We keep hearing from people with home and project studios that they've got three shelves' worth of rack gear and an ordinary office desk that won't take it. I want a flat-pack studio desk with three 19-inch bays, 3U each. They should read the panels and reach the knobs without bending or getting up. Bays follow EIA-310: panels 482.6 mm wide, hole columns 465.1 apart, at least 450.85 between the rails, 44.45 per U, M6 screws. Units run to 220 mm deep and 12 kg a bay. It also needs a spot for screens and two speakers, 30 kg in all, on bases up to 200 mm deep and no more than 1 m off the floor. The worktop takes 30 kg and needs 400 mm of clear depth.

People lean on desks: with 35 kg on the front edge I don't want it sinking more than 5 mm. They'll also push knees and feet against whatever is down there, say 25 kg, and it mustn't sway when someone types. Leave 600 mm of knee height for the first 300 mm. Keep it inside 1.8 m wide and 950 mm deep, and under 55 kg. Two people put it together at home with a screwdriver and a hex key. It lives indoors, and a wiped-up drink shouldn't ruin it.

We'd make about 600 a year. It'll sell near €590, so material and labour have to stay around €190. We're a normal furniture works with saws, routers, boring, edging, a press and a spray booth. Metalworkers nearby cut, weld, bend and coat, and the trade suppliers have boards, extrusions, mouldings and hardware.

The designer's answer:

**Where three bays can go**

Three panels side by side take 3 × 482.6 = 1448 mm, so one row fits in 1.8 m. Screens of about 600 mm between the bays would make it 2048 mm, so they go above the racks. Bays under the worktop would hide the panels from a seated person. The row therefore stands behind the worktop, under a full-width shelf.

I take a seated eye 1200 mm up and 80 mm in front of the desk. The panel centres end up 541 mm behind the front edge and 822 mm up, so the line of sight falls atan(378/621) = 31°. The rack face leans back 31° and the units slope down behind it. Stacking bays would raise the shelf by 133 × cos 31° = 114 mm, from 899 to 1013 mm, which is over the 1 m limit.

A 220 mm unit's top rear corner lies 289 mm behind the worktop's rear edge. A usual 750 mm worktop would make the desk 1039 mm deep. I use 475 mm, with its top at 765 mm.

Each bay is 490 mm between boards, which leaves 3.7 mm beside each panel. Two 18 mm dividers and two 25 mm black sides bound the bays. With white 18 mm rear legs outside them, the desk is 1592 mm wide.

**Holding up the middle**

No legs can stand in the middle, where the knees go. An 18 mm shelf spanning 1506 mm would sag about 60 mm with 30 kg at its centre (FL³/48EI, 3 GPa). The dividers cut its span to 490 mm and the sag to 2.1 mm.

The dividers need a beam. An upright apron, 208 × 18 mm, runs from side to side 558 mm back, clear of the knees, and each divider has a step that sits on its top edge. A third of the 96 kg of goods is 314 N per divider. That presses the edge with about 1.1 MPa and stresses the apron to about 1.9 MPa at the middle cable hole. These 50 mm holes, one per bay, let leads and plugs through.

The worktop's front edge is still free. Alone, a 25 mm top would sink 13 mm at mid-span under 343 N. A 100 mm deep, 18 mm board on edge adds 4.5 × 10⁹ N·mm² of stiffness. A 50 × 40 × 2 steel tube laid flat adds 17.6 × 10⁹ and takes only 40 mm of height. With the tube the same sum gives 1.3 mm. It sits 170 mm behind the front edge, held by seven M6 screws.

Lower down, ahead of the apron, a 120 mm knee board ties the sides together. Pushed with 245 N across its full span it would bow about 100 mm, if its ends were free to turn. So each divider has a spur that runs down to the board's back, and over one bay it bows 3.5 mm.

Nothing can prop the stretcher between the rear legs, since the space in front of it is for feet. In 18 mm MDF it would bow some 90 mm under 245 N, and in 18 mm birch plywood, at 9 GPa, still about 31 mm. So it is birch plywood 30 mm thick, which brings that to 31 × (18/30)³ = 7 mm, at 245 × 1556/4 ÷ 21300 = 4.5 MPa.

**Crossed ends**

A full end panel in 18 mm board weighs 10 kg. Two crossed boards weigh 7 kg: a black one that is front leg, worktop arm and rack cheek in one, and a white rear leg. Full panels would add 6 kg to the desk's 51 and pass the limit by 2 kg. Making the 18 mm boards 25 mm thick would add 7 kg, so only the worktop, the sides and the stretcher are thick.

The crossing must not scissor. Fully loaded, each rear foot carries about 430 N, 403 mm behind the centre of the bolts. That is 173 N·m, shared by four M6 bolts spread over 560 mm. With a quarter of the 430 N added, the rearmost has to hold about 300 N. Two dowels set the position.

**Joints that a buyer can close**

The square joints use 15 mm cam connectors, 30 in all, with 8 mm dowels for shear. In the 30 mm stretcher the same cams are sunk 6 mm, which puts them at mid-thickness. A screwdriver closes them, and they pull the board ends tight so that these resist sway. In the 25 mm boards the cam bolts cut their own thread, in pilots 16 mm deep. That would leave only 2 mm in an 18 mm board, so there the bolts go into M6 inserts in holes 14 mm deep.

The rack rails are 2 mm steel angles, screwed to the boards. Each has nine M6 threads in drawn collars, 4 mm long, so there are no cage nuts to buy or lose. The opening is 452.4 mm, which leaves 1.5 mm for bending and coating. The side screws are placed off-centre, so one rail serves both hands when turned over, and the screws from a divider's two faces miss each other by 20 mm.

**Making 600 a year**

The price settles the surface. Painted MDF needs sanding, priming and spraying on every face. Board bought with melamine on both faces needs only 1.5 mm ABS band on its exposed edges. The shaped boards are routed and the straight ones cut to size, all 1.5 mm under size per banded edge. Inside corners have a 7 mm radius for the cutter, and open bends 30 mm. End holes are bored in a jig. The two dividers are identical.

The tube is sawn from stock, drilled and powder coated. The rails, 3,600 a year, are punched on a turret press, bent and coated with their threads masked. Cams, bolts, inserts, dowels, screws and glides are bought.

**Order of assembly**

Inserts and band are fitted at the works. The buyers screw cam bolts and rails to the boards, then set both dividers on the apron. The shelf and knee board follow, then the two sides. One rear leg is bolted on, then the stretcher and the other leg. The worktop is lowered onto the four arms, and the tube goes under it last.

**Against the brief**

- Width 1592 mm of 1800 and depth 825 mm of 950: met.
- Mass: about 51 kg of 55, but not yet shown, as it rests on assumed board densities. The sum must be redone with the suppliers' highest densities, and the first desk weighed.
- Reading and reaching the panels: to be tested with seated users; the rack face is square to the eye point that I assumed.
- Screen and speaker bases: met, 899 mm up on a shelf 240 mm deep.
- Clear worktop depth: met, 475 mm, and 455 mm at the cable scallop in the middle of the rear edge.
- Knee height over the first 300 mm: met between the sides, 697 mm under the divider arms.
- Rack sizes: met as drawn; the first bent and coated rails must be gauged.
- Units 220 mm deep: they fit as drawn, to be tested on the first desk. The lowest clears the apron by 4.2 mm, and stick-on feet must come off. I allow 0.5 mm for the apron's width and band, 0.3 mm for its dowel holes, 0.2 mm for the rail's punching, 0.6 mm for the height at which the rail is screwed on and 1.1 mm for its tilt: 2.7 mm in all. An apron 4 mm higher would leave only 0.8 mm. A loose unit rests about 4 mm below its holes and is lifted to them.
- 30 kg on the worktop, 30 kg above and 12 kg a bay: shelf and apron stay under 3 MPa; the joints and crossed ends are to be load-tested.
- Front edge under 35 kg: to be tested. With a tube only 30 mm high I would expect about 4 mm at 400 N, but nearer 6 mm if the desk is fully loaded as well. With 35 kg that is still 4 × 343/400 + 2 = 5.4 mm. The 40 mm tube takes off 1 mm, which leaves about 4.4 mm.
- Knees and feet: to be tested. The stretcher bows 7 mm, and I accept it to keep the foot space. If the legs held its ends rigid, 300 N would pull each of the three bolts there with 300 × 1556/8 ÷ (3 × 15) = 1297 N, less than the π × 10 × 13 × 3.5 = 1430 N that an insert should hold. An 18 mm stretcher, with its bolts 9 mm from the face, would pull them with 300 × 1556/8 ÷ (3 × 9) = 2160 N. The legs twist, which lowers the pull; by how much is to be tested. The inserts' hold, for which I assumed 3.5 N/mm², and the cams' own are to be tested with it.
- Sway: to be tested.
- Tools: a screwdriver and a hex key close every joint. The glides have no drive, so turning them in by hand is to be tested.
- Spills: to be tested. The boards' exposed outer edges are banded, but butt edges, the walls of the cable holes and a few hidden divider edges are bare, and standing water could swell them.
- Cost: not costed. Before release, quotes for the bought parts and metalwork and the works' own board and labour costs must be added up against the €190. Faced board, stock tube, one rail for both hands and one divider for both places serve it.

Other trade-offs: a unit in an upper place, or one shallower than about 150 mm, must be held by hand until it is screwed in. Some cams show, and the glides don't level the desk.

design.py (build123d, millimetres) builds the pieces and their assembly, and ends with product, the parts list, where each made piece names the folder of its shop programs.

FILE: design.py
"""Flat-pack studio desk: three 3U rack bays under a speaker shelf, on crossed legs."""
from collections import namedtuple
from math import cos, radians, sin, sqrt, tan

from build123d import *

# Boards: bought melamine-faced on both sides, cut bare, then banded on their exposed edges
BOARD = "MDF"
SLAT = "plywood"  # birch, the core of the stretcher, which feet push on
THICK, THIN = 25, 18
BAND, EASE = 1.5, 1  # ABS edge band, and the radius that it is trimmed to
CORNER, NOOK, SWEEP = 3, 7, 30  # outline radii as cut: outside, tight inside, open bends

# Across the desk
BAY = 490
BAY_PITCH = BAY + THIN
INSIDE = 3 * BAY + 2 * THIN  # between the black sides
OUTSIDE = INSIDE + 2 * THICK  # between the white legs

# Desktop: y runs back from its front edge, z up from the floor
DESK_H, DESK_D, DESK_PLAY = 765, 475, 1
ARM_TOP = DESK_H - THICK
SCALLOP_R, SCALLOP_DEPTH, SCALLOP_BLEND = 35, 20, 25
GLIDE_D, GLIDE_H = 18, 5
SOLE = GLIDE_H + BAND

# Steel tube under the desktop's front, screwed through its upper wall
TUBE_W, TUBE_H, TUBE_WALL, TUBE_L, TUBE_Y = 50, 40, 2, INSIDE - 6, 170
TUBE_ACCESS, TUBE_SCREW_L = 13, 12  # the lower wall lets an ISO 7380 M6 head through
TUBE_BOLTS = [240 * k for k in range(-3, 4)]

# Black side: its front leg and its rack cheek lie on one leaning line
HEIGHT, DEPTH = 902, 820
LEAN, BACK_LEAN = 31, 44
TOE, HEEL = 39, 103
NOSE_Y, NOSE_Z, CROTCH_Z = 17, 674, 560

# White rear leg
LEG_TOE, LEG_HEEL = 763, 824
LEG_LEAN, LEG_BACK_LEAN = 28, 11
LEG_NOSE_Y, LEG_NOSE_Z = 10, 722
LEG_CROTCH_Z = 647
LEG_BOLTS = [(70, 724), (330, 700), (630, 700), (530, 490)]
LEG_DOWELS = [(270, 715), (620, 620)]

# Cross boards: banded width, and the middle of the section
SHELF_W, SHELF_Y, SHELF_DROP = 240, 695, 3
SHELF_UNDER = HEIGHT - SHELF_DROP - THIN
APRON_W, APRON_Y, APRON_Z = 208, 567, 614  # its top, 4 mm under the lowest U, rests a loose unit
APRON_FACE, APRON_TOP, APRON_BOTTOM = APRON_Y - THIN / 2, APRON_Z + APRON_W / 2, APRON_Z - APRON_W / 2
CABLE_HOLE, CABLE_Z = (50, THIN), 665  # passes a mains plug through the apron in each bay
KNEE_W, KNEE_Y, KNEE_Z = 120, 461, 508
STRETCHER_W, STRETCHER_T, STRETCHER_Y, STRETCHER_Z = 145, 30, 745, 274

# Divider: an arm under the desktop, a step that sits on the apron, and a spur down to the knee board's back
SPUR_Z, SPUR_W = 595, 38  # below this it runs straight down
PROP_END, PROP_DEPTH = -24, 42  # the spur's end: up the knee board from its middle, and behind it
RELIEF_W, RELIEF_H = 13, 26  # keeps the cutter's radius off the apron's edge
DIVIDER_NOSE, DIVIDER_ELBOW = (220, 715), (490, 660)
DIVIDER_BACK, DIVIDER_BACK_Z, STEP_BACK = 810, 800, 630

# Rack rail to EIA-310: 3U, tapped M6; the opening keeps 450.85 after bending and coating
RACK_U, RACK_UNITS, RACK_STEP, RACK_COLUMNS, RACK_OPENING = 44.45, 3, 15.875, 465.1, 452.4
RAIL_L, RAIL_T, RAIL_BEND, RAIL_THREAD = 133, 2, 2, 6
RAIL_Z, RAIL_SETBACK = 821.5, 12
RAIL_FLANGE, COLLAR_H = 28, 2
RAIL_SCREWS, RAIL_SCREW_BACK, RAIL_SCREW_HOLE = (-52, -10, 32), 19, 4.5  # staggered when turned over
RAIL_FACE = (BAY - RACK_OPENING) / 2
RACK_HOLES = [((u - (RACK_UNITS - 1) / 2) * RACK_U + k * RACK_STEP, (BAY - RACK_COLUMNS) / 2)
              for u in range(RACK_UNITS) for k in (-1, 0, 1)]

# Fittings, and their holes as (diameter, depth): 15 mm cam connector, 24 mm drilling
CAM_EDGE, CAM_AXIS = 24, THIN / 2
CAM_BORE, CAM_WAY = (15, 13.5), (8, CAM_EDGE)
CAM_SINK = (STRETCHER_T - THIN) / 2  # puts the same cams at the stretcher's mid-thickness
CAM_RAMP, CAM_THROW, CAM_SLOT, BOLT_BALL = 5.2, 1.2, 4, 3.25
BOLT_THREAD, SHORT_GRIP, LONG_GRIP = 6, 11, 15  # M6 into inserts in the thin boards, self-cutting in the thick
LONG_PILOT = (5, LONG_GRIP + 1)
DOWEL_D, DOWEL_L, DOWEL_GRIP, DOWEL_ROOM = 8, 30, 11.5, 0.5
DOWEL_FACE, DOWEL_EDGE = (DOWEL_D, DOWEL_GRIP + DOWEL_ROOM), (DOWEL_D, DOWEL_L - DOWEL_GRIP + DOWEL_ROOM)
LEG_BOLT_D, LEG_BOLT_L, LEG_BOLT_HOLE = 6, 35, (6.6, THICK)
INSERT_D, INSERT_L, INSERT_SOCKET, INSERT_PILOT = 10, 13, 3, (8.5, 14)  # the maker drives them flush
SCREW_D, SCREW_L, SCREW_PILOT = 4, 16, (2.8, THIN)
GLIDE_L, GLIDE_PILOT = 20, (SCREW_PILOT[0], 20)

# Cams and dowels along each joint
SHELF_FITTINGS = (-80, 80), (-48, 48)
APRON_FITTINGS = (0, 64), (-64, 32)
KNEE_FITTINGS = (-30,), (2, 34)
STRETCHER_FITTINGS = (-48, 0, 48), (-24, 24)
SIDE_ARM_FITTINGS = (224, 416), (48, 384)
DIVIDER_ARM_FITTINGS = (384,), (288, 416)
DIVIDER_TOP_FITTINGS = (-48, 80), (16,)
DIVIDER_SPUR_FITTINGS = (0,), (-64, 64)
DIVIDER_PROP_FITTINGS = (0,), (32,)

UP, DOWN = (Align.CENTER, Align.CENTER, Align.MIN), (Align.CENTER, Align.CENTER, Align.MAX)


def leaning(foot, angle, z):
    """The point at height z on an edge that leans back from a foot."""
    return foot + (z - SOLE) * tan(radians(angle)), z


def behind_knee(up, depth):
    """The point so far up the knee board from its middle, and so deep behind it."""
    point = Vector(KNEE_Y, KNEE_Z) + Vector(THIN / 2 + depth, up).rotate(Axis.Z, -BACK_LEAN)
    return point.X, point.Y


def frame(at, z_dir, x_dir):
    return Plane(origin=at, x_dir=x_dir, z_dir=z_dir).location


def upright(x, hand):
    """An upright board at x; its drilled face looks along hand."""
    return frame((x, 0, 0), (hand, 0, 0), (0, hand, 0))


# Where the boards stand. Each is drawn flat about its mid-thickness, drilled face up.
PLACE = {
    "Desktop-1": Pos(0, DESK_D / 2, DESK_H - THICK / 2) * Rot(X=180),
    "Shelf-1": Pos(0, SHELF_Y, SHELF_UNDER + THIN / 2) * Rot(X=180),
    "Apron-1": Pos(0, APRON_Y, APRON_Z) * Rot(X=90),
    "Knee board-1": Pos(0, KNEE_Y, KNEE_Z) * Rot(X=90 - BACK_LEAN),
    "Stretcher-1": Pos(0, STRETCHER_Y, STRETCHER_Z) * Rot(X=LEG_BACK_LEAN - 90),
    "Side left-1": upright(-(INSIDE + THICK) / 2, 1),
    "Side right-1": upright((INSIDE + THICK) / 2, -1),
    "Rear leg left-1": upright(-(OUTSIDE + THIN) / 2, 1),
    "Rear leg right-1": upright((OUTSIDE + THIN) / 2, -1),
    "Divider-1": upright(-BAY_PITCH / 2, 1),
    "Divider-2": upright(BAY_PITCH / 2, 1),
}
ENDS = [(1, "Side left-1", "Rear leg left-1"), (-1, "Side right-1", "Rear leg right-1")]
DIVIDERS = ["Divider-1", "Divider-2"]
THICK_BOARDS = ["Desktop-1", "Side left-1", "Side right-1"]

# A joint butts one board's edge on another's face. Each fitting has a seat on the butt:
# z points into the edge, x toward the face that takes the cam.
Joint = namedtuple("Joint", "edge face cams dowels")


def joint(edge, face, start, along, into, fittings):
    return Joint(edge, face, *([PLACE[edge] * frame(Vector(start) + Vector(along) * s, into, (0, 0, 1))
                                for s in spots] for spots in fittings))


KNEE_UP = Vector(0, 1).rotate(Axis.Z, -BACK_LEAN)
JOINTS = []
for hand, side, leg in ENDS:
    for board, end, length, fittings in [("Shelf-1", side, INSIDE, SHELF_FITTINGS),
                                         ("Apron-1", side, INSIDE, APRON_FITTINGS),
                                         ("Knee board-1", side, INSIDE, KNEE_FITTINGS),
                                         ("Stretcher-1", leg, OUTSIDE, STRETCHER_FITTINGS)]:
        JOINTS.append(joint(board, end, (-hand * length / 2, 0, 0), (0, 1, 0), (hand, 0, 0), fittings))
    JOINTS.append(joint(side, "Desktop-1", (0, ARM_TOP, THICK / 2 - CAM_AXIS), (hand, 0, 0), (0, -1, 0), SIDE_ARM_FITTINGS))
for board in DIVIDERS:
    JOINTS += [joint(board, "Desktop-1", (0, ARM_TOP, 0), (1, 0, 0), (0, -1, 0), DIVIDER_ARM_FITTINGS),
               joint(board, "Shelf-1", (SHELF_Y, SHELF_UNDER, 0), (1, 0, 0), (0, -1, 0), DIVIDER_TOP_FITTINGS),
               joint(board, "Apron-1", (APRON_FACE, APRON_Z, 0), (0, 1, 0), (-1, 0, 0), DIVIDER_SPUR_FITTINGS),
               joint(board, "Knee board-1", behind_knee(0, 0), KNEE_UP, KNEE_UP.rotate(Axis.Z, -90), DIVIDER_PROP_FITTINGS)]

# Every fitting as (the board that it goes into, its place); z points out of that board
CAM_SEAT = frame((CAM_AXIS, 0, CAM_EDGE), (1, 0, 0), (0, 0, 1))
CAMS = [(j.edge, seat * CAM_SEAT) for j in JOINTS for seat in j.cams]
BOLTS = [(j.face, seat) for j in JOINTS for seat in j.cams]
SHORT_BOLTS = [(board, seat) for board, seat in BOLTS if board not in THICK_BOARDS]
LONG_BOLTS = [(board, seat) for board, seat in BOLTS if board in THICK_BOARDS]
LEG_PINS = [(side, leg, PLACE[leg] * Pos(hand * y, z, THIN / 2)) for hand, side, leg in ENDS for y, z in LEG_DOWELS]
DOWELS = [(j.face, seat) for j in JOINTS for seat in j.dowels] + [(leg, at) for side, leg, at in LEG_PINS]
LEG_SCREWS = [(side, PLACE[side] * Pos(hand * y, z, THICK / 2)) for hand, side, leg in ENDS for y, z in LEG_BOLTS]
TUBE_PLACE = Pos(0, TUBE_Y, ARM_TOP - TUBE_H / 2) * Rot(X=180)
TUBE_SCREWS = [("Stiffener-1", TUBE_PLACE * Pos(x, 0, TUBE_WALL - TUBE_H / 2)) for x in TUBE_BOLTS]
INSERTS = [*[(leg, PLACE[leg] * Pos(hand * y, z, THIN / 2)) for hand, side, leg in ENDS for y, z in LEG_BOLTS],
           *[("Desktop-1", TUBE_PLACE * Pos(x, 0, -TUBE_H / 2)) for x in TUBE_BOLTS], *SHORT_BOLTS]
FRONT_FOOT, REAR_FOOT = (TOE + HEEL) / 2, (LEG_TOE + LEG_HEEL) / 2
GLIDES = [(board, PLACE[board] * Pos(hand * y, GLIDE_H) * Rot(X=90)) for hand, side, leg in ENDS
          for board, y in [(side, FRONT_FOOT), (leg, REAR_FOOT)]]
RACK_IN = Vector(0, cos(radians(LEAN)), -sin(radians(LEAN)))  # the way a unit slides in
RAIL_Y = leaning(TOE + RAIL_SETBACK, LEAN, RAIL_Z)[0]
UPRIGHTS = ["Side left-1", *DIVIDERS, "Side right-1"]
RAILS = [(UPRIGHTS[bay + (hand < 0)],
          frame(((bay - 1) * BAY_PITCH - hand * BAY / 2, RAIL_Y, RAIL_Z), RACK_IN, Vector(hand, 0, 0).cross(RACK_IN)))
         for bay in range(3) for hand in (1, -1)]
SCREWS = [(board, rail * Pos(x, RAIL_T, RAIL_SCREW_BACK) * Rot(X=-90)) for board, rail in RAILS for x in RAIL_SCREWS]
CABLE_WAYS = [("Apron-1", PLACE["Apron-1"] * Pos(bay * BAY_PITCH, CABLE_Z - APRON_Z, THIN / 2)) for bay in (-1, 0, 1)]


def long_edges(board, width):
    return [(board, PLACE[board] * Rot(Z=turn) * Pos(Y=BAND - width / 2)) for turn in (0, 180)]


def round_about(*boards):
    return [(board, upright(PLACE[board].position.X, 1)) for board in boards]


# Every edge band as (the board that it is glued to, its place)
BANDS = {
    "Desktop band": [("Desktop-1", PLACE["Desktop-1"])],
    "Board band": long_edges("Shelf-1", SHELF_W) + long_edges("Apron-1", APRON_W) + long_edges("Knee board-1", KNEE_W),
    "Stretcher band": long_edges("Stretcher-1", STRETCHER_W),
    "Side band": round_about("Side left-1", "Side right-1"),
    "Leg band": round_about("Rear leg left-1", "Rear leg right-1"),
    "Divider front band": round_about(*DIVIDERS),
    "Divider arm band": round_about(*DIVIDERS),
    "Divider back band": round_about(*DIVIDERS),
}


def holes(board):
    """A board's holes as (mouth, diameter, depth); the mouth's z points out of the board."""
    sink = CAM_SINK if board == "Stretcher-1" else 0
    sizes = [(LONG_BOLTS, LONG_PILOT), (DOWELS, DOWEL_FACE),
             (LEG_SCREWS, LEG_BOLT_HOLE), (INSERTS, INSERT_PILOT), (CABLE_WAYS, CABLE_HOLE)]
    rows = [(at, *size) for fittings, size in sizes for name, at in fittings if name == board]
    rows += [(at * Pos(Z=sink), CAM_BORE[0], CAM_BORE[1] + sink) for name, at in CAMS if name == board]
    rows += [(at * Pos(Z=-RAIL_T), *SCREW_PILOT) for name, at in SCREWS if name == board]
    rows += [(at * Pos(Z=-BAND), *GLIDE_PILOT) for name, at in GLIDES if name == board]
    rows += [(at * Rot(X=180), *DOWEL_EDGE) for side, leg, at in LEG_PINS if side == board]
    rows += [(seat * Rot(X=180), *size) for j in JOINTS if j.edge == board
             for seats, size in [(j.cams, CAM_WAY), (j.dowels, DOWEL_EDGE)] for seat in seats]
    return [(PLACE[board].inverse() * at, d, depth) for at, d, depth in rows]


def outline(corners, hand=1):
    """An upright board's profile from its corners, each ((y, z), radius)."""
    with BuildSketch() as profile:
        Polygon(*[(hand * y, z) for (y, z), radius in corners], align=None)
        for (y, z), radius in corners:
            if radius:
                fillet(profile.vertices().sort_by_distance((hand * y, z, 0))[0], radius)
    return profile.sketch


def panel(board, profile, thickness):
    """A board as cut: its profile extruded, the holes drilled."""
    with BuildPart() as part:
        extrude(profile, thickness / 2, both=True)
        for mouth, d, depth in holes(board):
            with Locations(mouth):
                Hole(d / 2, depth)
    return part.part


def cross_board(board, length, width, thickness=THIN):
    return panel(board, Rectangle(length, width - 2 * BAND), thickness)


def desktop_profile():
    depth = DESK_D - 2 * BAND
    with BuildSketch() as profile:
        Rectangle(OUTSIDE - 2 * (DESK_PLAY + BAND), depth)
        fillet(profile.vertices(), CORNER)
        with Locations((0, -depth / 2 - SCALLOP_R + SCALLOP_DEPTH)):
            Circle(SCALLOP_R, mode=Mode.SUBTRACT)
        fillet(profile.vertices().filter_by_position(Axis.X, -SCALLOP_R, SCALLOP_R).group_by(Axis.Y)[0], SCALLOP_BLEND)
    return profile.sketch


def make_desktop():
    return panel("Desktop-1", desktop_profile(), THICK)


def make_shelf():
    return cross_board("Shelf-1", INSIDE, SHELF_W)


def make_apron():
    return cross_board("Apron-1", INSIDE, APRON_W)


def make_knee_board():
    return cross_board("Knee board-1", INSIDE, KNEE_W)


def make_stretcher():
    return cross_board("Stretcher-1", OUTSIDE, STRETCHER_W, STRETCHER_T)


SIDE_EDGE = [((BAND, ARM_TOP), 0), ((NOSE_Y, NOSE_Z), CORNER), (leaning(TOE, LEAN, CROTCH_Z), SWEEP),
             ((TOE, SOLE), CORNER), ((HEEL, SOLE), CORNER),
             ((DEPTH - BAND, SOLE + (DEPTH - BAND - HEEL) / tan(radians(BACK_LEAN))), SWEEP),
             ((DEPTH - BAND, HEIGHT - BAND), CORNER), (leaning(TOE, LEAN, HEIGHT - BAND), CORNER)]
SIDE_CORNERS = [*SIDE_EDGE, (leaning(TOE, LEAN, ARM_TOP), NOOK)]


def make_side_left():
    return panel("Side left-1", outline(SIDE_CORNERS), THICK)


def make_side_right():
    return panel("Side right-1", outline(SIDE_CORNERS, -1), THICK)


LEG_CORNERS = [((LEG_TOE, SOLE), CORNER), ((LEG_HEEL, SOLE), CORNER),
               (leaning(LEG_HEEL, -LEG_BACK_LEAN, DESK_H - BAND), SWEEP), ((LEG_NOSE_Y, DESK_H - BAND), CORNER),
               ((LEG_NOSE_Y, LEG_NOSE_Z), CORNER), (leaning(LEG_TOE, -LEG_LEAN, LEG_CROTCH_Z), SWEEP)]


def make_rear_leg_left():
    return panel("Rear leg left-1", outline(LEG_CORNERS), THIN)


def make_rear_leg_right():
    return panel("Rear leg right-1", outline(LEG_CORNERS, -1), THIN)


SPUR_Y = APRON_FACE - SPUR_W
PROP_TOP = behind_knee((SPUR_Y - behind_knee(0, 0)[0]) / KNEE_UP.X, 0)
ARM_EDGE = [((DIVIDER_NOSE[0], ARM_TOP), 0), (DIVIDER_NOSE, CORNER), (DIVIDER_ELBOW, SWEEP), ((SPUR_Y, SPUR_Z), SWEEP)]
BACK_EDGE = [((SHELF_Y, APRON_TOP), SWEEP), ((DIVIDER_BACK, DIVIDER_BACK_Z), SWEEP), ((DIVIDER_BACK, SHELF_UNDER), 0)]
DIVIDER_CORNERS = [*ARM_EDGE, (PROP_TOP, NOOK), (behind_knee(PROP_END, 0), CORNER), (behind_knee(PROP_END, PROP_DEPTH), CORNER),
                   ((APRON_FACE, APRON_BOTTOM), CORNER), ((APRON_FACE, APRON_TOP - RELIEF_H), CORNER),
                   ((APRON_FACE - RELIEF_W, APRON_TOP), NOOK), *BACK_EDGE,
                   (leaning(TOE + RAIL_SETBACK, LEAN, SHELF_UNDER), 0), (leaning(TOE + RAIL_SETBACK, LEAN, ARM_TOP), NOOK)]


def make_divider():
    return panel("Divider-1", outline(DIVIDER_CORNERS), THIN)


def make_stiffener():
    with BuildPart() as tube:
        with BuildSketch(Plane.YZ):
            RectangleRounded(TUBE_W, TUBE_H, 2 * TUBE_WALL)
            offset(amount=-TUBE_WALL, mode=Mode.SUBTRACT)
        extrude(amount=TUBE_L / 2, both=True)
        with Locations(*[(x, 0, TUBE_H / 2) for x in TUBE_BOLTS]):
            CounterBoreHole(LEG_BOLT_HOLE[0] / 2, TUBE_ACCESS / 2, TUBE_WALL)
    return tube.part


def make_rack_rail():
    """An angle along x: the tapped face on z = 0, the screwed flange on y = 0."""
    with BuildPart() as rail:
        with BuildSketch(Plane.YZ) as section:
            Polygon((0, 0), (RAIL_FACE, 0), (RAIL_FACE, RAIL_T), (RAIL_T, RAIL_T),
                    (RAIL_T, RAIL_FLANGE), (0, RAIL_FLANGE), align=None)
            fillet(section.vertices().sort_by_distance((RAIL_T, RAIL_T, 0))[0], RAIL_BEND)
            fillet(section.vertices().sort_by_distance((0, 0, 0))[0], RAIL_BEND + RAIL_T)
        extrude(amount=RAIL_L / 2, both=True)
        with Locations(*RACK_HOLES):
            Cylinder((RAIL_THREAD + RAIL_T) / 2, RAIL_T + COLLAR_H, align=UP)
            Hole(RAIL_THREAD / 2)
        with Locations(*[Pos(x, 0, RAIL_SCREW_BACK) * Rot(X=90) for x in RAIL_SCREWS]):
            Hole(RAIL_SCREW_HOLE / 2)
    return rail.part


# Edge band, bought by the coil; strips that are butted at the tight corners are drawn as one
def band(path, width, foot=None):
    """Band to the right of a path. Under a foot it is drilled for the glide."""
    with BuildPart() as strip:
        with BuildSketch(Plane(path @ 0, x_dir=(path % 0).rotate(Axis.Z, -90), z_dir=path % 0)) as section:
            Rectangle(BAND, width, align=(Align.MIN, Align.CENTER))
            fillet(section.vertices().group_by(Axis.X)[-1], EASE)
        sweep(path=path)
        if foot:
            with Locations(Pos(foot, GLIDE_H) * Rot(X=90)):
                Hole(RAIL_SCREW_HOLE / 2, BAND)
    return strip.part


def run(corners):
    """A stretch of an outline, from its first corner to its last."""
    return FilletPolyline(*[at for at, _ in corners], radius=[r for _, r in corners[1:-1]]).wire()


def make_desktop_band():
    return band(desktop_profile().wire(), THICK)


def make_board_band():
    return band(Line((-INSIDE / 2, 0), (INSIDE / 2, 0)), THIN)


def make_stretcher_band():
    return band(Line((-OUTSIDE / 2, 0), (OUTSIDE / 2, 0)), STRETCHER_T)


def make_side_band():
    return band(run([*SIDE_EDGE, (leaning(TOE, LEAN, ARM_TOP + NOOK), 0)]), THICK, FRONT_FOOT)


def make_leg_band():
    return band(outline(LEG_CORNERS).wire(), THIN, REAR_FOOT)


def make_divider_front_band():
    return band(Line(*[leaning(TOE + RAIL_SETBACK, LEAN, z) for z in (SHELF_UNDER - BAND / 2, ARM_TOP + NOOK)]), THIN)


def make_divider_arm_band():
    return band(run([*ARM_EDGE, ((SPUR_Y, PROP_TOP[1] + NOOK), 0)]), THIN)


def make_divider_back_band():
    return band(run([((STEP_BACK, APRON_TOP), 0), *BACK_EDGE]), THIN)

# Bought fittings
def make_cam():
    """Drawn closed: the bolt comes from -x, and the entry has turned half round to +x."""
    d, h = CAM_BORE[0], CAM_BORE[1] - 0.5  # a push fit in its bore
    with BuildPart() as cam:
        Cylinder(d / 2, h, align=DOWN)
        with BuildSketch(Plane.XY.offset(-h)):
            with Locations((CAM_THROW, 0)):
                Circle(CAM_RAMP)
            Rectangle(d, 2 * BOLT_BALL + 0.5, align=(Align.MIN, Align.CENTER))
        extrude(amount=h - CAM_AXIS + BOLT_BALL + 0.25, mode=Mode.SUBTRACT)
        with Locations((0, -BOLT_BALL, -CAM_AXIS)):
            Box(d + 1, d, CAM_SLOT, align=(Align.CENTER, Align.MIN, Align.CENTER), mode=Mode.SUBTRACT)
        for turn in (0, 90):
            Box(8, 1.6, 3, rotation=(0, 0, turn), align=DOWN, mode=Mode.SUBTRACT)
    return cam.part


def cam_bolt(grip):
    ball = CAM_EDGE + CAM_THROW - CAM_RAMP + sqrt(BOLT_BALL ** 2 - (CAM_SLOT / 2) ** 2)  # it bears on both ramps
    with BuildPart() as bolt:
        Cylinder(BOLT_THREAD / 2, grip, align=DOWN)
        Cylinder(CAM_WAY[0] / 2 - 0.2, CAM_EDGE - CAM_BORE[0] / 2 - 1, align=UP)
        Cylinder(CAM_SLOT / 2 - 0.1, ball, align=UP)
        with Locations((0, 0, ball)):
            Sphere(BOLT_BALL)
        with Locations((0, 0, ball + BOLT_BALL)):
            Box(2 * BOLT_BALL, 1, 1.5, align=DOWN, mode=Mode.SUBTRACT)
    return bolt.part


def make_short_cam_bolt():
    return cam_bolt(SHORT_GRIP)


def make_long_cam_bolt():
    return cam_bolt(LONG_GRIP)

def make_dowel():
    with BuildPart() as dowel:  # a dry push fit; drawn without its flutes
        with Locations((0, 0, -DOWEL_GRIP)):
            Cylinder(DOWEL_D / 2, DOWEL_L, align=UP)
        chamfer(dowel.edges().filter_by(GeomType.CIRCLE), 1)
    return dowel.part


def make_leg_bolt():
    with BuildPart() as bolt:
        Cylinder(7.5, 3, align=UP)
        fillet(bolt.edges().sort_by(Axis.Z)[-1], 1.5)
        Cylinder(LEG_BOLT_D / 2, LEG_BOLT_L, align=DOWN)
        with BuildSketch(Plane.XY.offset(3)):
            RegularPolygon(2, 6, major_radius=False)
        extrude(amount=-2.5, mode=Mode.SUBTRACT)
    return bolt.part


def make_stiffener_screw():
    with BuildPart() as screw:
        Cylinder(5.25, 3.3, align=UP)
        fillet(screw.edges().sort_by(Axis.Z)[-1], 2.8)
        Cylinder(LEG_BOLT_D / 2, TUBE_SCREW_L, align=DOWN)
        with BuildSketch(Plane.XY.offset(3.3)):
            RegularPolygon(2, 6, major_radius=False)
        extrude(amount=-2, mode=Mode.SUBTRACT)
    return screw.part


def make_insert():
    with BuildPart() as insert:
        Cylinder(INSERT_D / 2, INSERT_L, align=DOWN)
        Hole(LEG_BOLT_D / 2)
        with BuildSketch():
            RegularPolygon(LEG_BOLT_D / 2 + 0.05, 6, major_radius=False)
        extrude(amount=-INSERT_SOCKET, mode=Mode.SUBTRACT)
    return insert.part


def make_rail_screw():
    with BuildPart() as screw:
        Cylinder(SCREW_D, 2.8, align=UP)
        fillet(screw.edges().sort_by(Axis.Z)[-1], 1.5)
        Cylinder(SCREW_D / 2, SCREW_L, align=DOWN)
        chamfer(screw.edges().sort_by(Axis.Z)[0], 1.5)
        with Locations((0, 0, 2.8)):
            for turn in (0, 90):
                Box(4, 1, 2, rotation=(0, 0, turn), align=DOWN, mode=Mode.SUBTRACT)
    return screw.part


def make_glide():
    with BuildPart() as glide:
        Cylinder(GLIDE_D / 2, GLIDE_H, align=UP)
        fillet(glide.edges().sort_by(Axis.Z)[-1], 2)
        Cylinder(SCREW_D / 2, GLIDE_L, align=DOWN)
    return glide.part


if __name__ == "__main__":
    divider, rail, cam, dowel = make_divider(), make_rack_rail(), make_cam(), make_dowel()
    short_bolt, long_bolt, tube_screw = make_short_cam_bolt(), make_long_cam_bolt(), make_stiffener_screw()
    leg_bolt, insert, screw, glide = make_leg_bolt(), make_insert(), make_rail_screw(), make_glide()
    assembly = Compound(children=[
        PLACE["Desktop-1"] * make_desktop(),  # Desktop-1
        PLACE["Shelf-1"] * make_shelf(),  # Shelf-1
        PLACE["Apron-1"] * make_apron(),  # Apron-1
        PLACE["Knee board-1"] * make_knee_board(),  # Knee board-1
        PLACE["Stretcher-1"] * make_stretcher(),  # Stretcher-1
        PLACE["Side left-1"] * make_side_left(),  # Side left-1
        PLACE["Side right-1"] * make_side_right(),  # Side right-1
        PLACE["Rear leg left-1"] * make_rear_leg_left(),  # Rear leg left-1
        PLACE["Rear leg right-1"] * make_rear_leg_right(),  # Rear leg right-1
        *[PLACE[board] * divider for board in DIVIDERS],  # Divider
        *[at * make_desktop_band() for board, at in BANDS["Desktop band"]],  # Desktop band
        *[at * make_board_band() for board, at in BANDS["Board band"]],  # Board band
        *[at * make_stretcher_band() for board, at in BANDS["Stretcher band"]],  # Stretcher band
        *[at * make_side_band() for board, at in BANDS["Side band"]],  # Side band
        *[at * make_leg_band() for board, at in BANDS["Leg band"]],  # Leg band
        *[at * make_divider_front_band() for board, at in BANDS["Divider front band"]],  # Divider front band
        *[at * make_divider_arm_band() for board, at in BANDS["Divider arm band"]],  # Divider arm band
        *[at * make_divider_back_band() for board, at in BANDS["Divider back band"]],  # Divider back band
        TUBE_PLACE * make_stiffener(),  # Stiffener-1
        *[at * rail for board, at in RAILS],  # Rack rail
        *[at * screw for board, at in SCREWS],  # Rail screw
        *[at * cam for board, at in CAMS],  # Cam
        *[at * short_bolt for board, at in SHORT_BOLTS],  # Short cam bolt
        *[at * long_bolt for board, at in LONG_BOLTS],  # Long cam bolt
        *[at * dowel for board, at in DOWELS],  # Dowel
        *[at * leg_bolt for board, at in LEG_SCREWS],  # Leg bolt
        *[at * tube_screw for board, at in TUBE_SCREWS],  # Stiffener screw
        *[at * insert for board, at in INSERTS],  # Insert
        *[at * glide for board, at in GLIDES],  # Glide
    ])

    def way(at):
        return [round(v, 6) for v in Plane(at).z_dir]

    def fit(name, fittings, board):
        """Steps that put these fittings into a board, each along its axis."""
        return [{"put": [f"{name}-{n}"], "from": way(at), "travel": 60}
                for n, (host, at) in enumerate(fittings, 1) if host == board]

    def prepared(board):
        """A board with all that is glued, screwed or pushed onto it beforehand."""
        steps = [{"put": [board]}]
        steps += [{"put": [strip], "in_place": "wound"} for strip, host, _ in glued if host == board]
        steps += [{"put": [f"Rack rail-{n}"], "from": list(-RACK_IN), "travel": 400}
                  for n, (host, at) in enumerate(RAILS, 1) if host == board]
        for name, fittings in [("Insert", INSERTS), ("Rail screw", SCREWS), ("Short cam bolt", SHORT_BOLTS),
                               ("Long cam bolt", LONG_BOLTS), ("Dowel", DOWELS), ("Glide", GLIDES)]:
            steps += fit(name, fittings, board)
        return {"group": board[:-2] + board[-1], "steps": steps}

    def join(board, *moves):
        """A prepared board comes in; its moves are listed from its place outward."""
        return [prepared(board), {"put": ["@" + board[:-2] + board[-1]], "path": [list(Vector(m)) for m in moves]}]

    def close(board):
        """The cams on this board's bolts go in, and are turned half round."""
        return [{"put": [f"Cam-{n}"], "from": way(at), "travel": 20, "turn": {"at": list(at.position), "axis": way(at), "angle": 180}}
                for n, ((_, at), (face, _)) in enumerate(zip(CAMS, BOLTS), 1) if face == board]

    def thread(d, pitch, length, male=True, start=0):
        return {"male": male, "d": d, "pitch": pitch, "from": [0, 0, -start], "to": [0, 0, -length]}

    def knock(board, sense, thickness=THIN):
        """A knee or foot against the middle of a board's front face."""
        return {"on": board, "newtons": 300, "way": [sense * v for v in way(PLACE[board])],
                "at": list((PLACE[board] * Pos(Z=-sense * thickness / 2)).position)}

    def made(folder, colour, material=BOARD):
        return {"folder": folder, "material": material, "finish": f"{colour} plastic"}  # the board's melamine facing

    def edging(width, colour):
        return {"bought": f"ABS edge band {width} x {BAND}", "material": "ABS", "finish": f"{colour} plastic", "flexible": True}

    glued = [[f"{name}-{n}", board, "glue"] for name, strips in BANDS.items() for n, (board, at) in enumerate(strips, 1)]
    LEFT, RIGHT, FRONT, ABOVE = Vector(-1, 0, 0), Vector(1, 0, 0), Vector(0, -1, 0), Vector(0, 0, 1)
    product = {
        "name": "Studio desk with three rack bays",
        "yearly": 600,
        "pieces": {
            "Desktop": made("desktop", "black"),
            "Shelf": made("shelf", "black"),
            "Apron": made("apron", "black"),
            "Knee board": made("knee_board", "black"),
            "Stretcher": made("stretcher", "white", SLAT),
            "Side left": made("side_left", "black"),
            "Side right": made("side_right", "black"),
            "Rear leg left": made("rear_leg_left", "white"),
            "Rear leg right": made("rear_leg_right", "white"),
            "Divider": made("divider", "black"),
            "Desktop band": edging(THICK, "black"),
            "Board band": edging(THIN, "black"),
            "Stretcher band": edging(STRETCHER_T, "white"),
            "Side band": edging(THICK, "black"),
            "Leg band": edging(THIN, "white"),
            "Divider front band": edging(THIN, "black"),
            "Divider arm band": edging(THIN, "black"),
            "Divider back band": edging(THIN, "black"),
            "Stiffener": {"folder": "stiffener", "material": "mild steel S235", "finish": "black paint"},
            "Rack rail": {"folder": "rack_rail", "material": "steel DC01", "finish": "black paint"},  # powder coat
            "Rail screw": {"bought": "pan-head chipboard screw 4 x 16", "material": "steel", "finish": "blackened steel",
                           "threads": [thread(SCREW_D, -1.8, SCREW_L)]},
            "Cam": {"bought": "cam connector housing 15 for 18 mm board", "material": "zinc", "finish": "nickel"},
            "Short cam bolt": {"bought": "cam connector bolt, 24 mm drilling, thread M6 x 11", "material": "steel",
                               "finish": "blackened steel", "threads": [thread(BOLT_THREAD, 1, SHORT_GRIP)]},
            "Long cam bolt": {"bought": "cam connector bolt, 24 mm drilling, 15 mm thread for a 5 mm hole", "material": "steel",
                              "finish": "zinc steel", "threads": [thread(BOLT_THREAD, -2, LONG_GRIP)]},
            "Dowel": {"bought": "fluted beech dowel 8 x 30", "material": "beech", "finish": "beech"},
            "Leg bolt": {"bought": "furniture connector bolt M6 x 35, flat head 15", "material": "steel",
                         "finish": "blackened steel", "threads": [thread(LEG_BOLT_D, 1, LEG_BOLT_L)]},
            "Stiffener screw": {"bought": "ISO7380 M6x12", "finish": "blackened steel"},
            "Insert": {"bought": "screw-in insert for wood M6 x 13", "material": "zinc", "finish": "zinc",
                       "threads": [thread(INSERT_D, -2.5, INSERT_L),
                                   thread(LEG_BOLT_D, 1, INSERT_L, male=False, start=INSERT_SOCKET)]},
            "Glide": {"bought": "screw-in furniture glide 18 x 5, steel stud 4 x 20", "material": "PA6", "finish": "grey plastic",
                      "threads": [thread(SCREW_D, -1.8, GLIDE_L)]},
        },
        "bodies": {"desk": []},  # nothing moves in use; the cams turn only at assembly
        "joins": glued,
        "order": [  # each joint is closed as its board goes in
            *prepared("Apron-1")["steps"],
            *join("Divider-1", FRONT * 40, ABOVE * 300), *join("Divider-2", FRONT * 40, ABOVE * 300), *close("Apron-1"),
            *join("Shelf-1", ABOVE * 60), *close("Shelf-1"),
            *join("Knee board-1", Plane(PLACE["Knee board-1"]).z_dir * 40, FRONT * 300), *close("Knee board-1"),
            *join("Side left-1", LEFT * 60), *close("Side left-1"),
            *join("Side right-1", RIGHT * 60), *close("Side right-1"),
            *join("Rear leg left-1", LEFT * 60), *fit("Leg bolt", LEG_SCREWS, "Side left-1"),
            *join("Stretcher-1", RIGHT * 40, FRONT * -200), *close("Rear leg left-1"),
            *join("Rear leg right-1", RIGHT * 60), *fit("Leg bolt", LEG_SCREWS, "Side right-1"), *close("Rear leg right-1"),
            *join("Desktop-1", ABOVE * 220), *close("Desktop-1"),
            {"put": ["Stiffener-1"], "from": list(FRONT), "travel": 200}, *fit("Stiffener screw", TUBE_SCREWS, "Stiffener-1"),
        ],
        "carries": [{"on": ["Desktop-1"], "newtons": 350}, {"on": ["Shelf-1"], "newtons": 340},
                    *[{"on": [f"Rack rail-{2 * bay + 1}", f"Rack rail-{2 * bay + 2}"], "newtons": 150} for bay in range(3)]],
        "spec": {"size": [round(v) for v in assembly.bounding_box().size],
                 "loads": [knock("Knee board-1", -1), knock("Stretcher-1", 1, STRETCHER_T),
                           {"on": "Desktop-1", "newtons": 400, "way": [0, 0, -1], "at": [0, 25, DESK_H]},  # leaning on its front
                           {"on": "Desktop-1", "newtons": 300, "way": list(RIGHT), "at": [-INSIDE / 2, DESK_D / 2, DESK_H]}]},  # a shove
    }
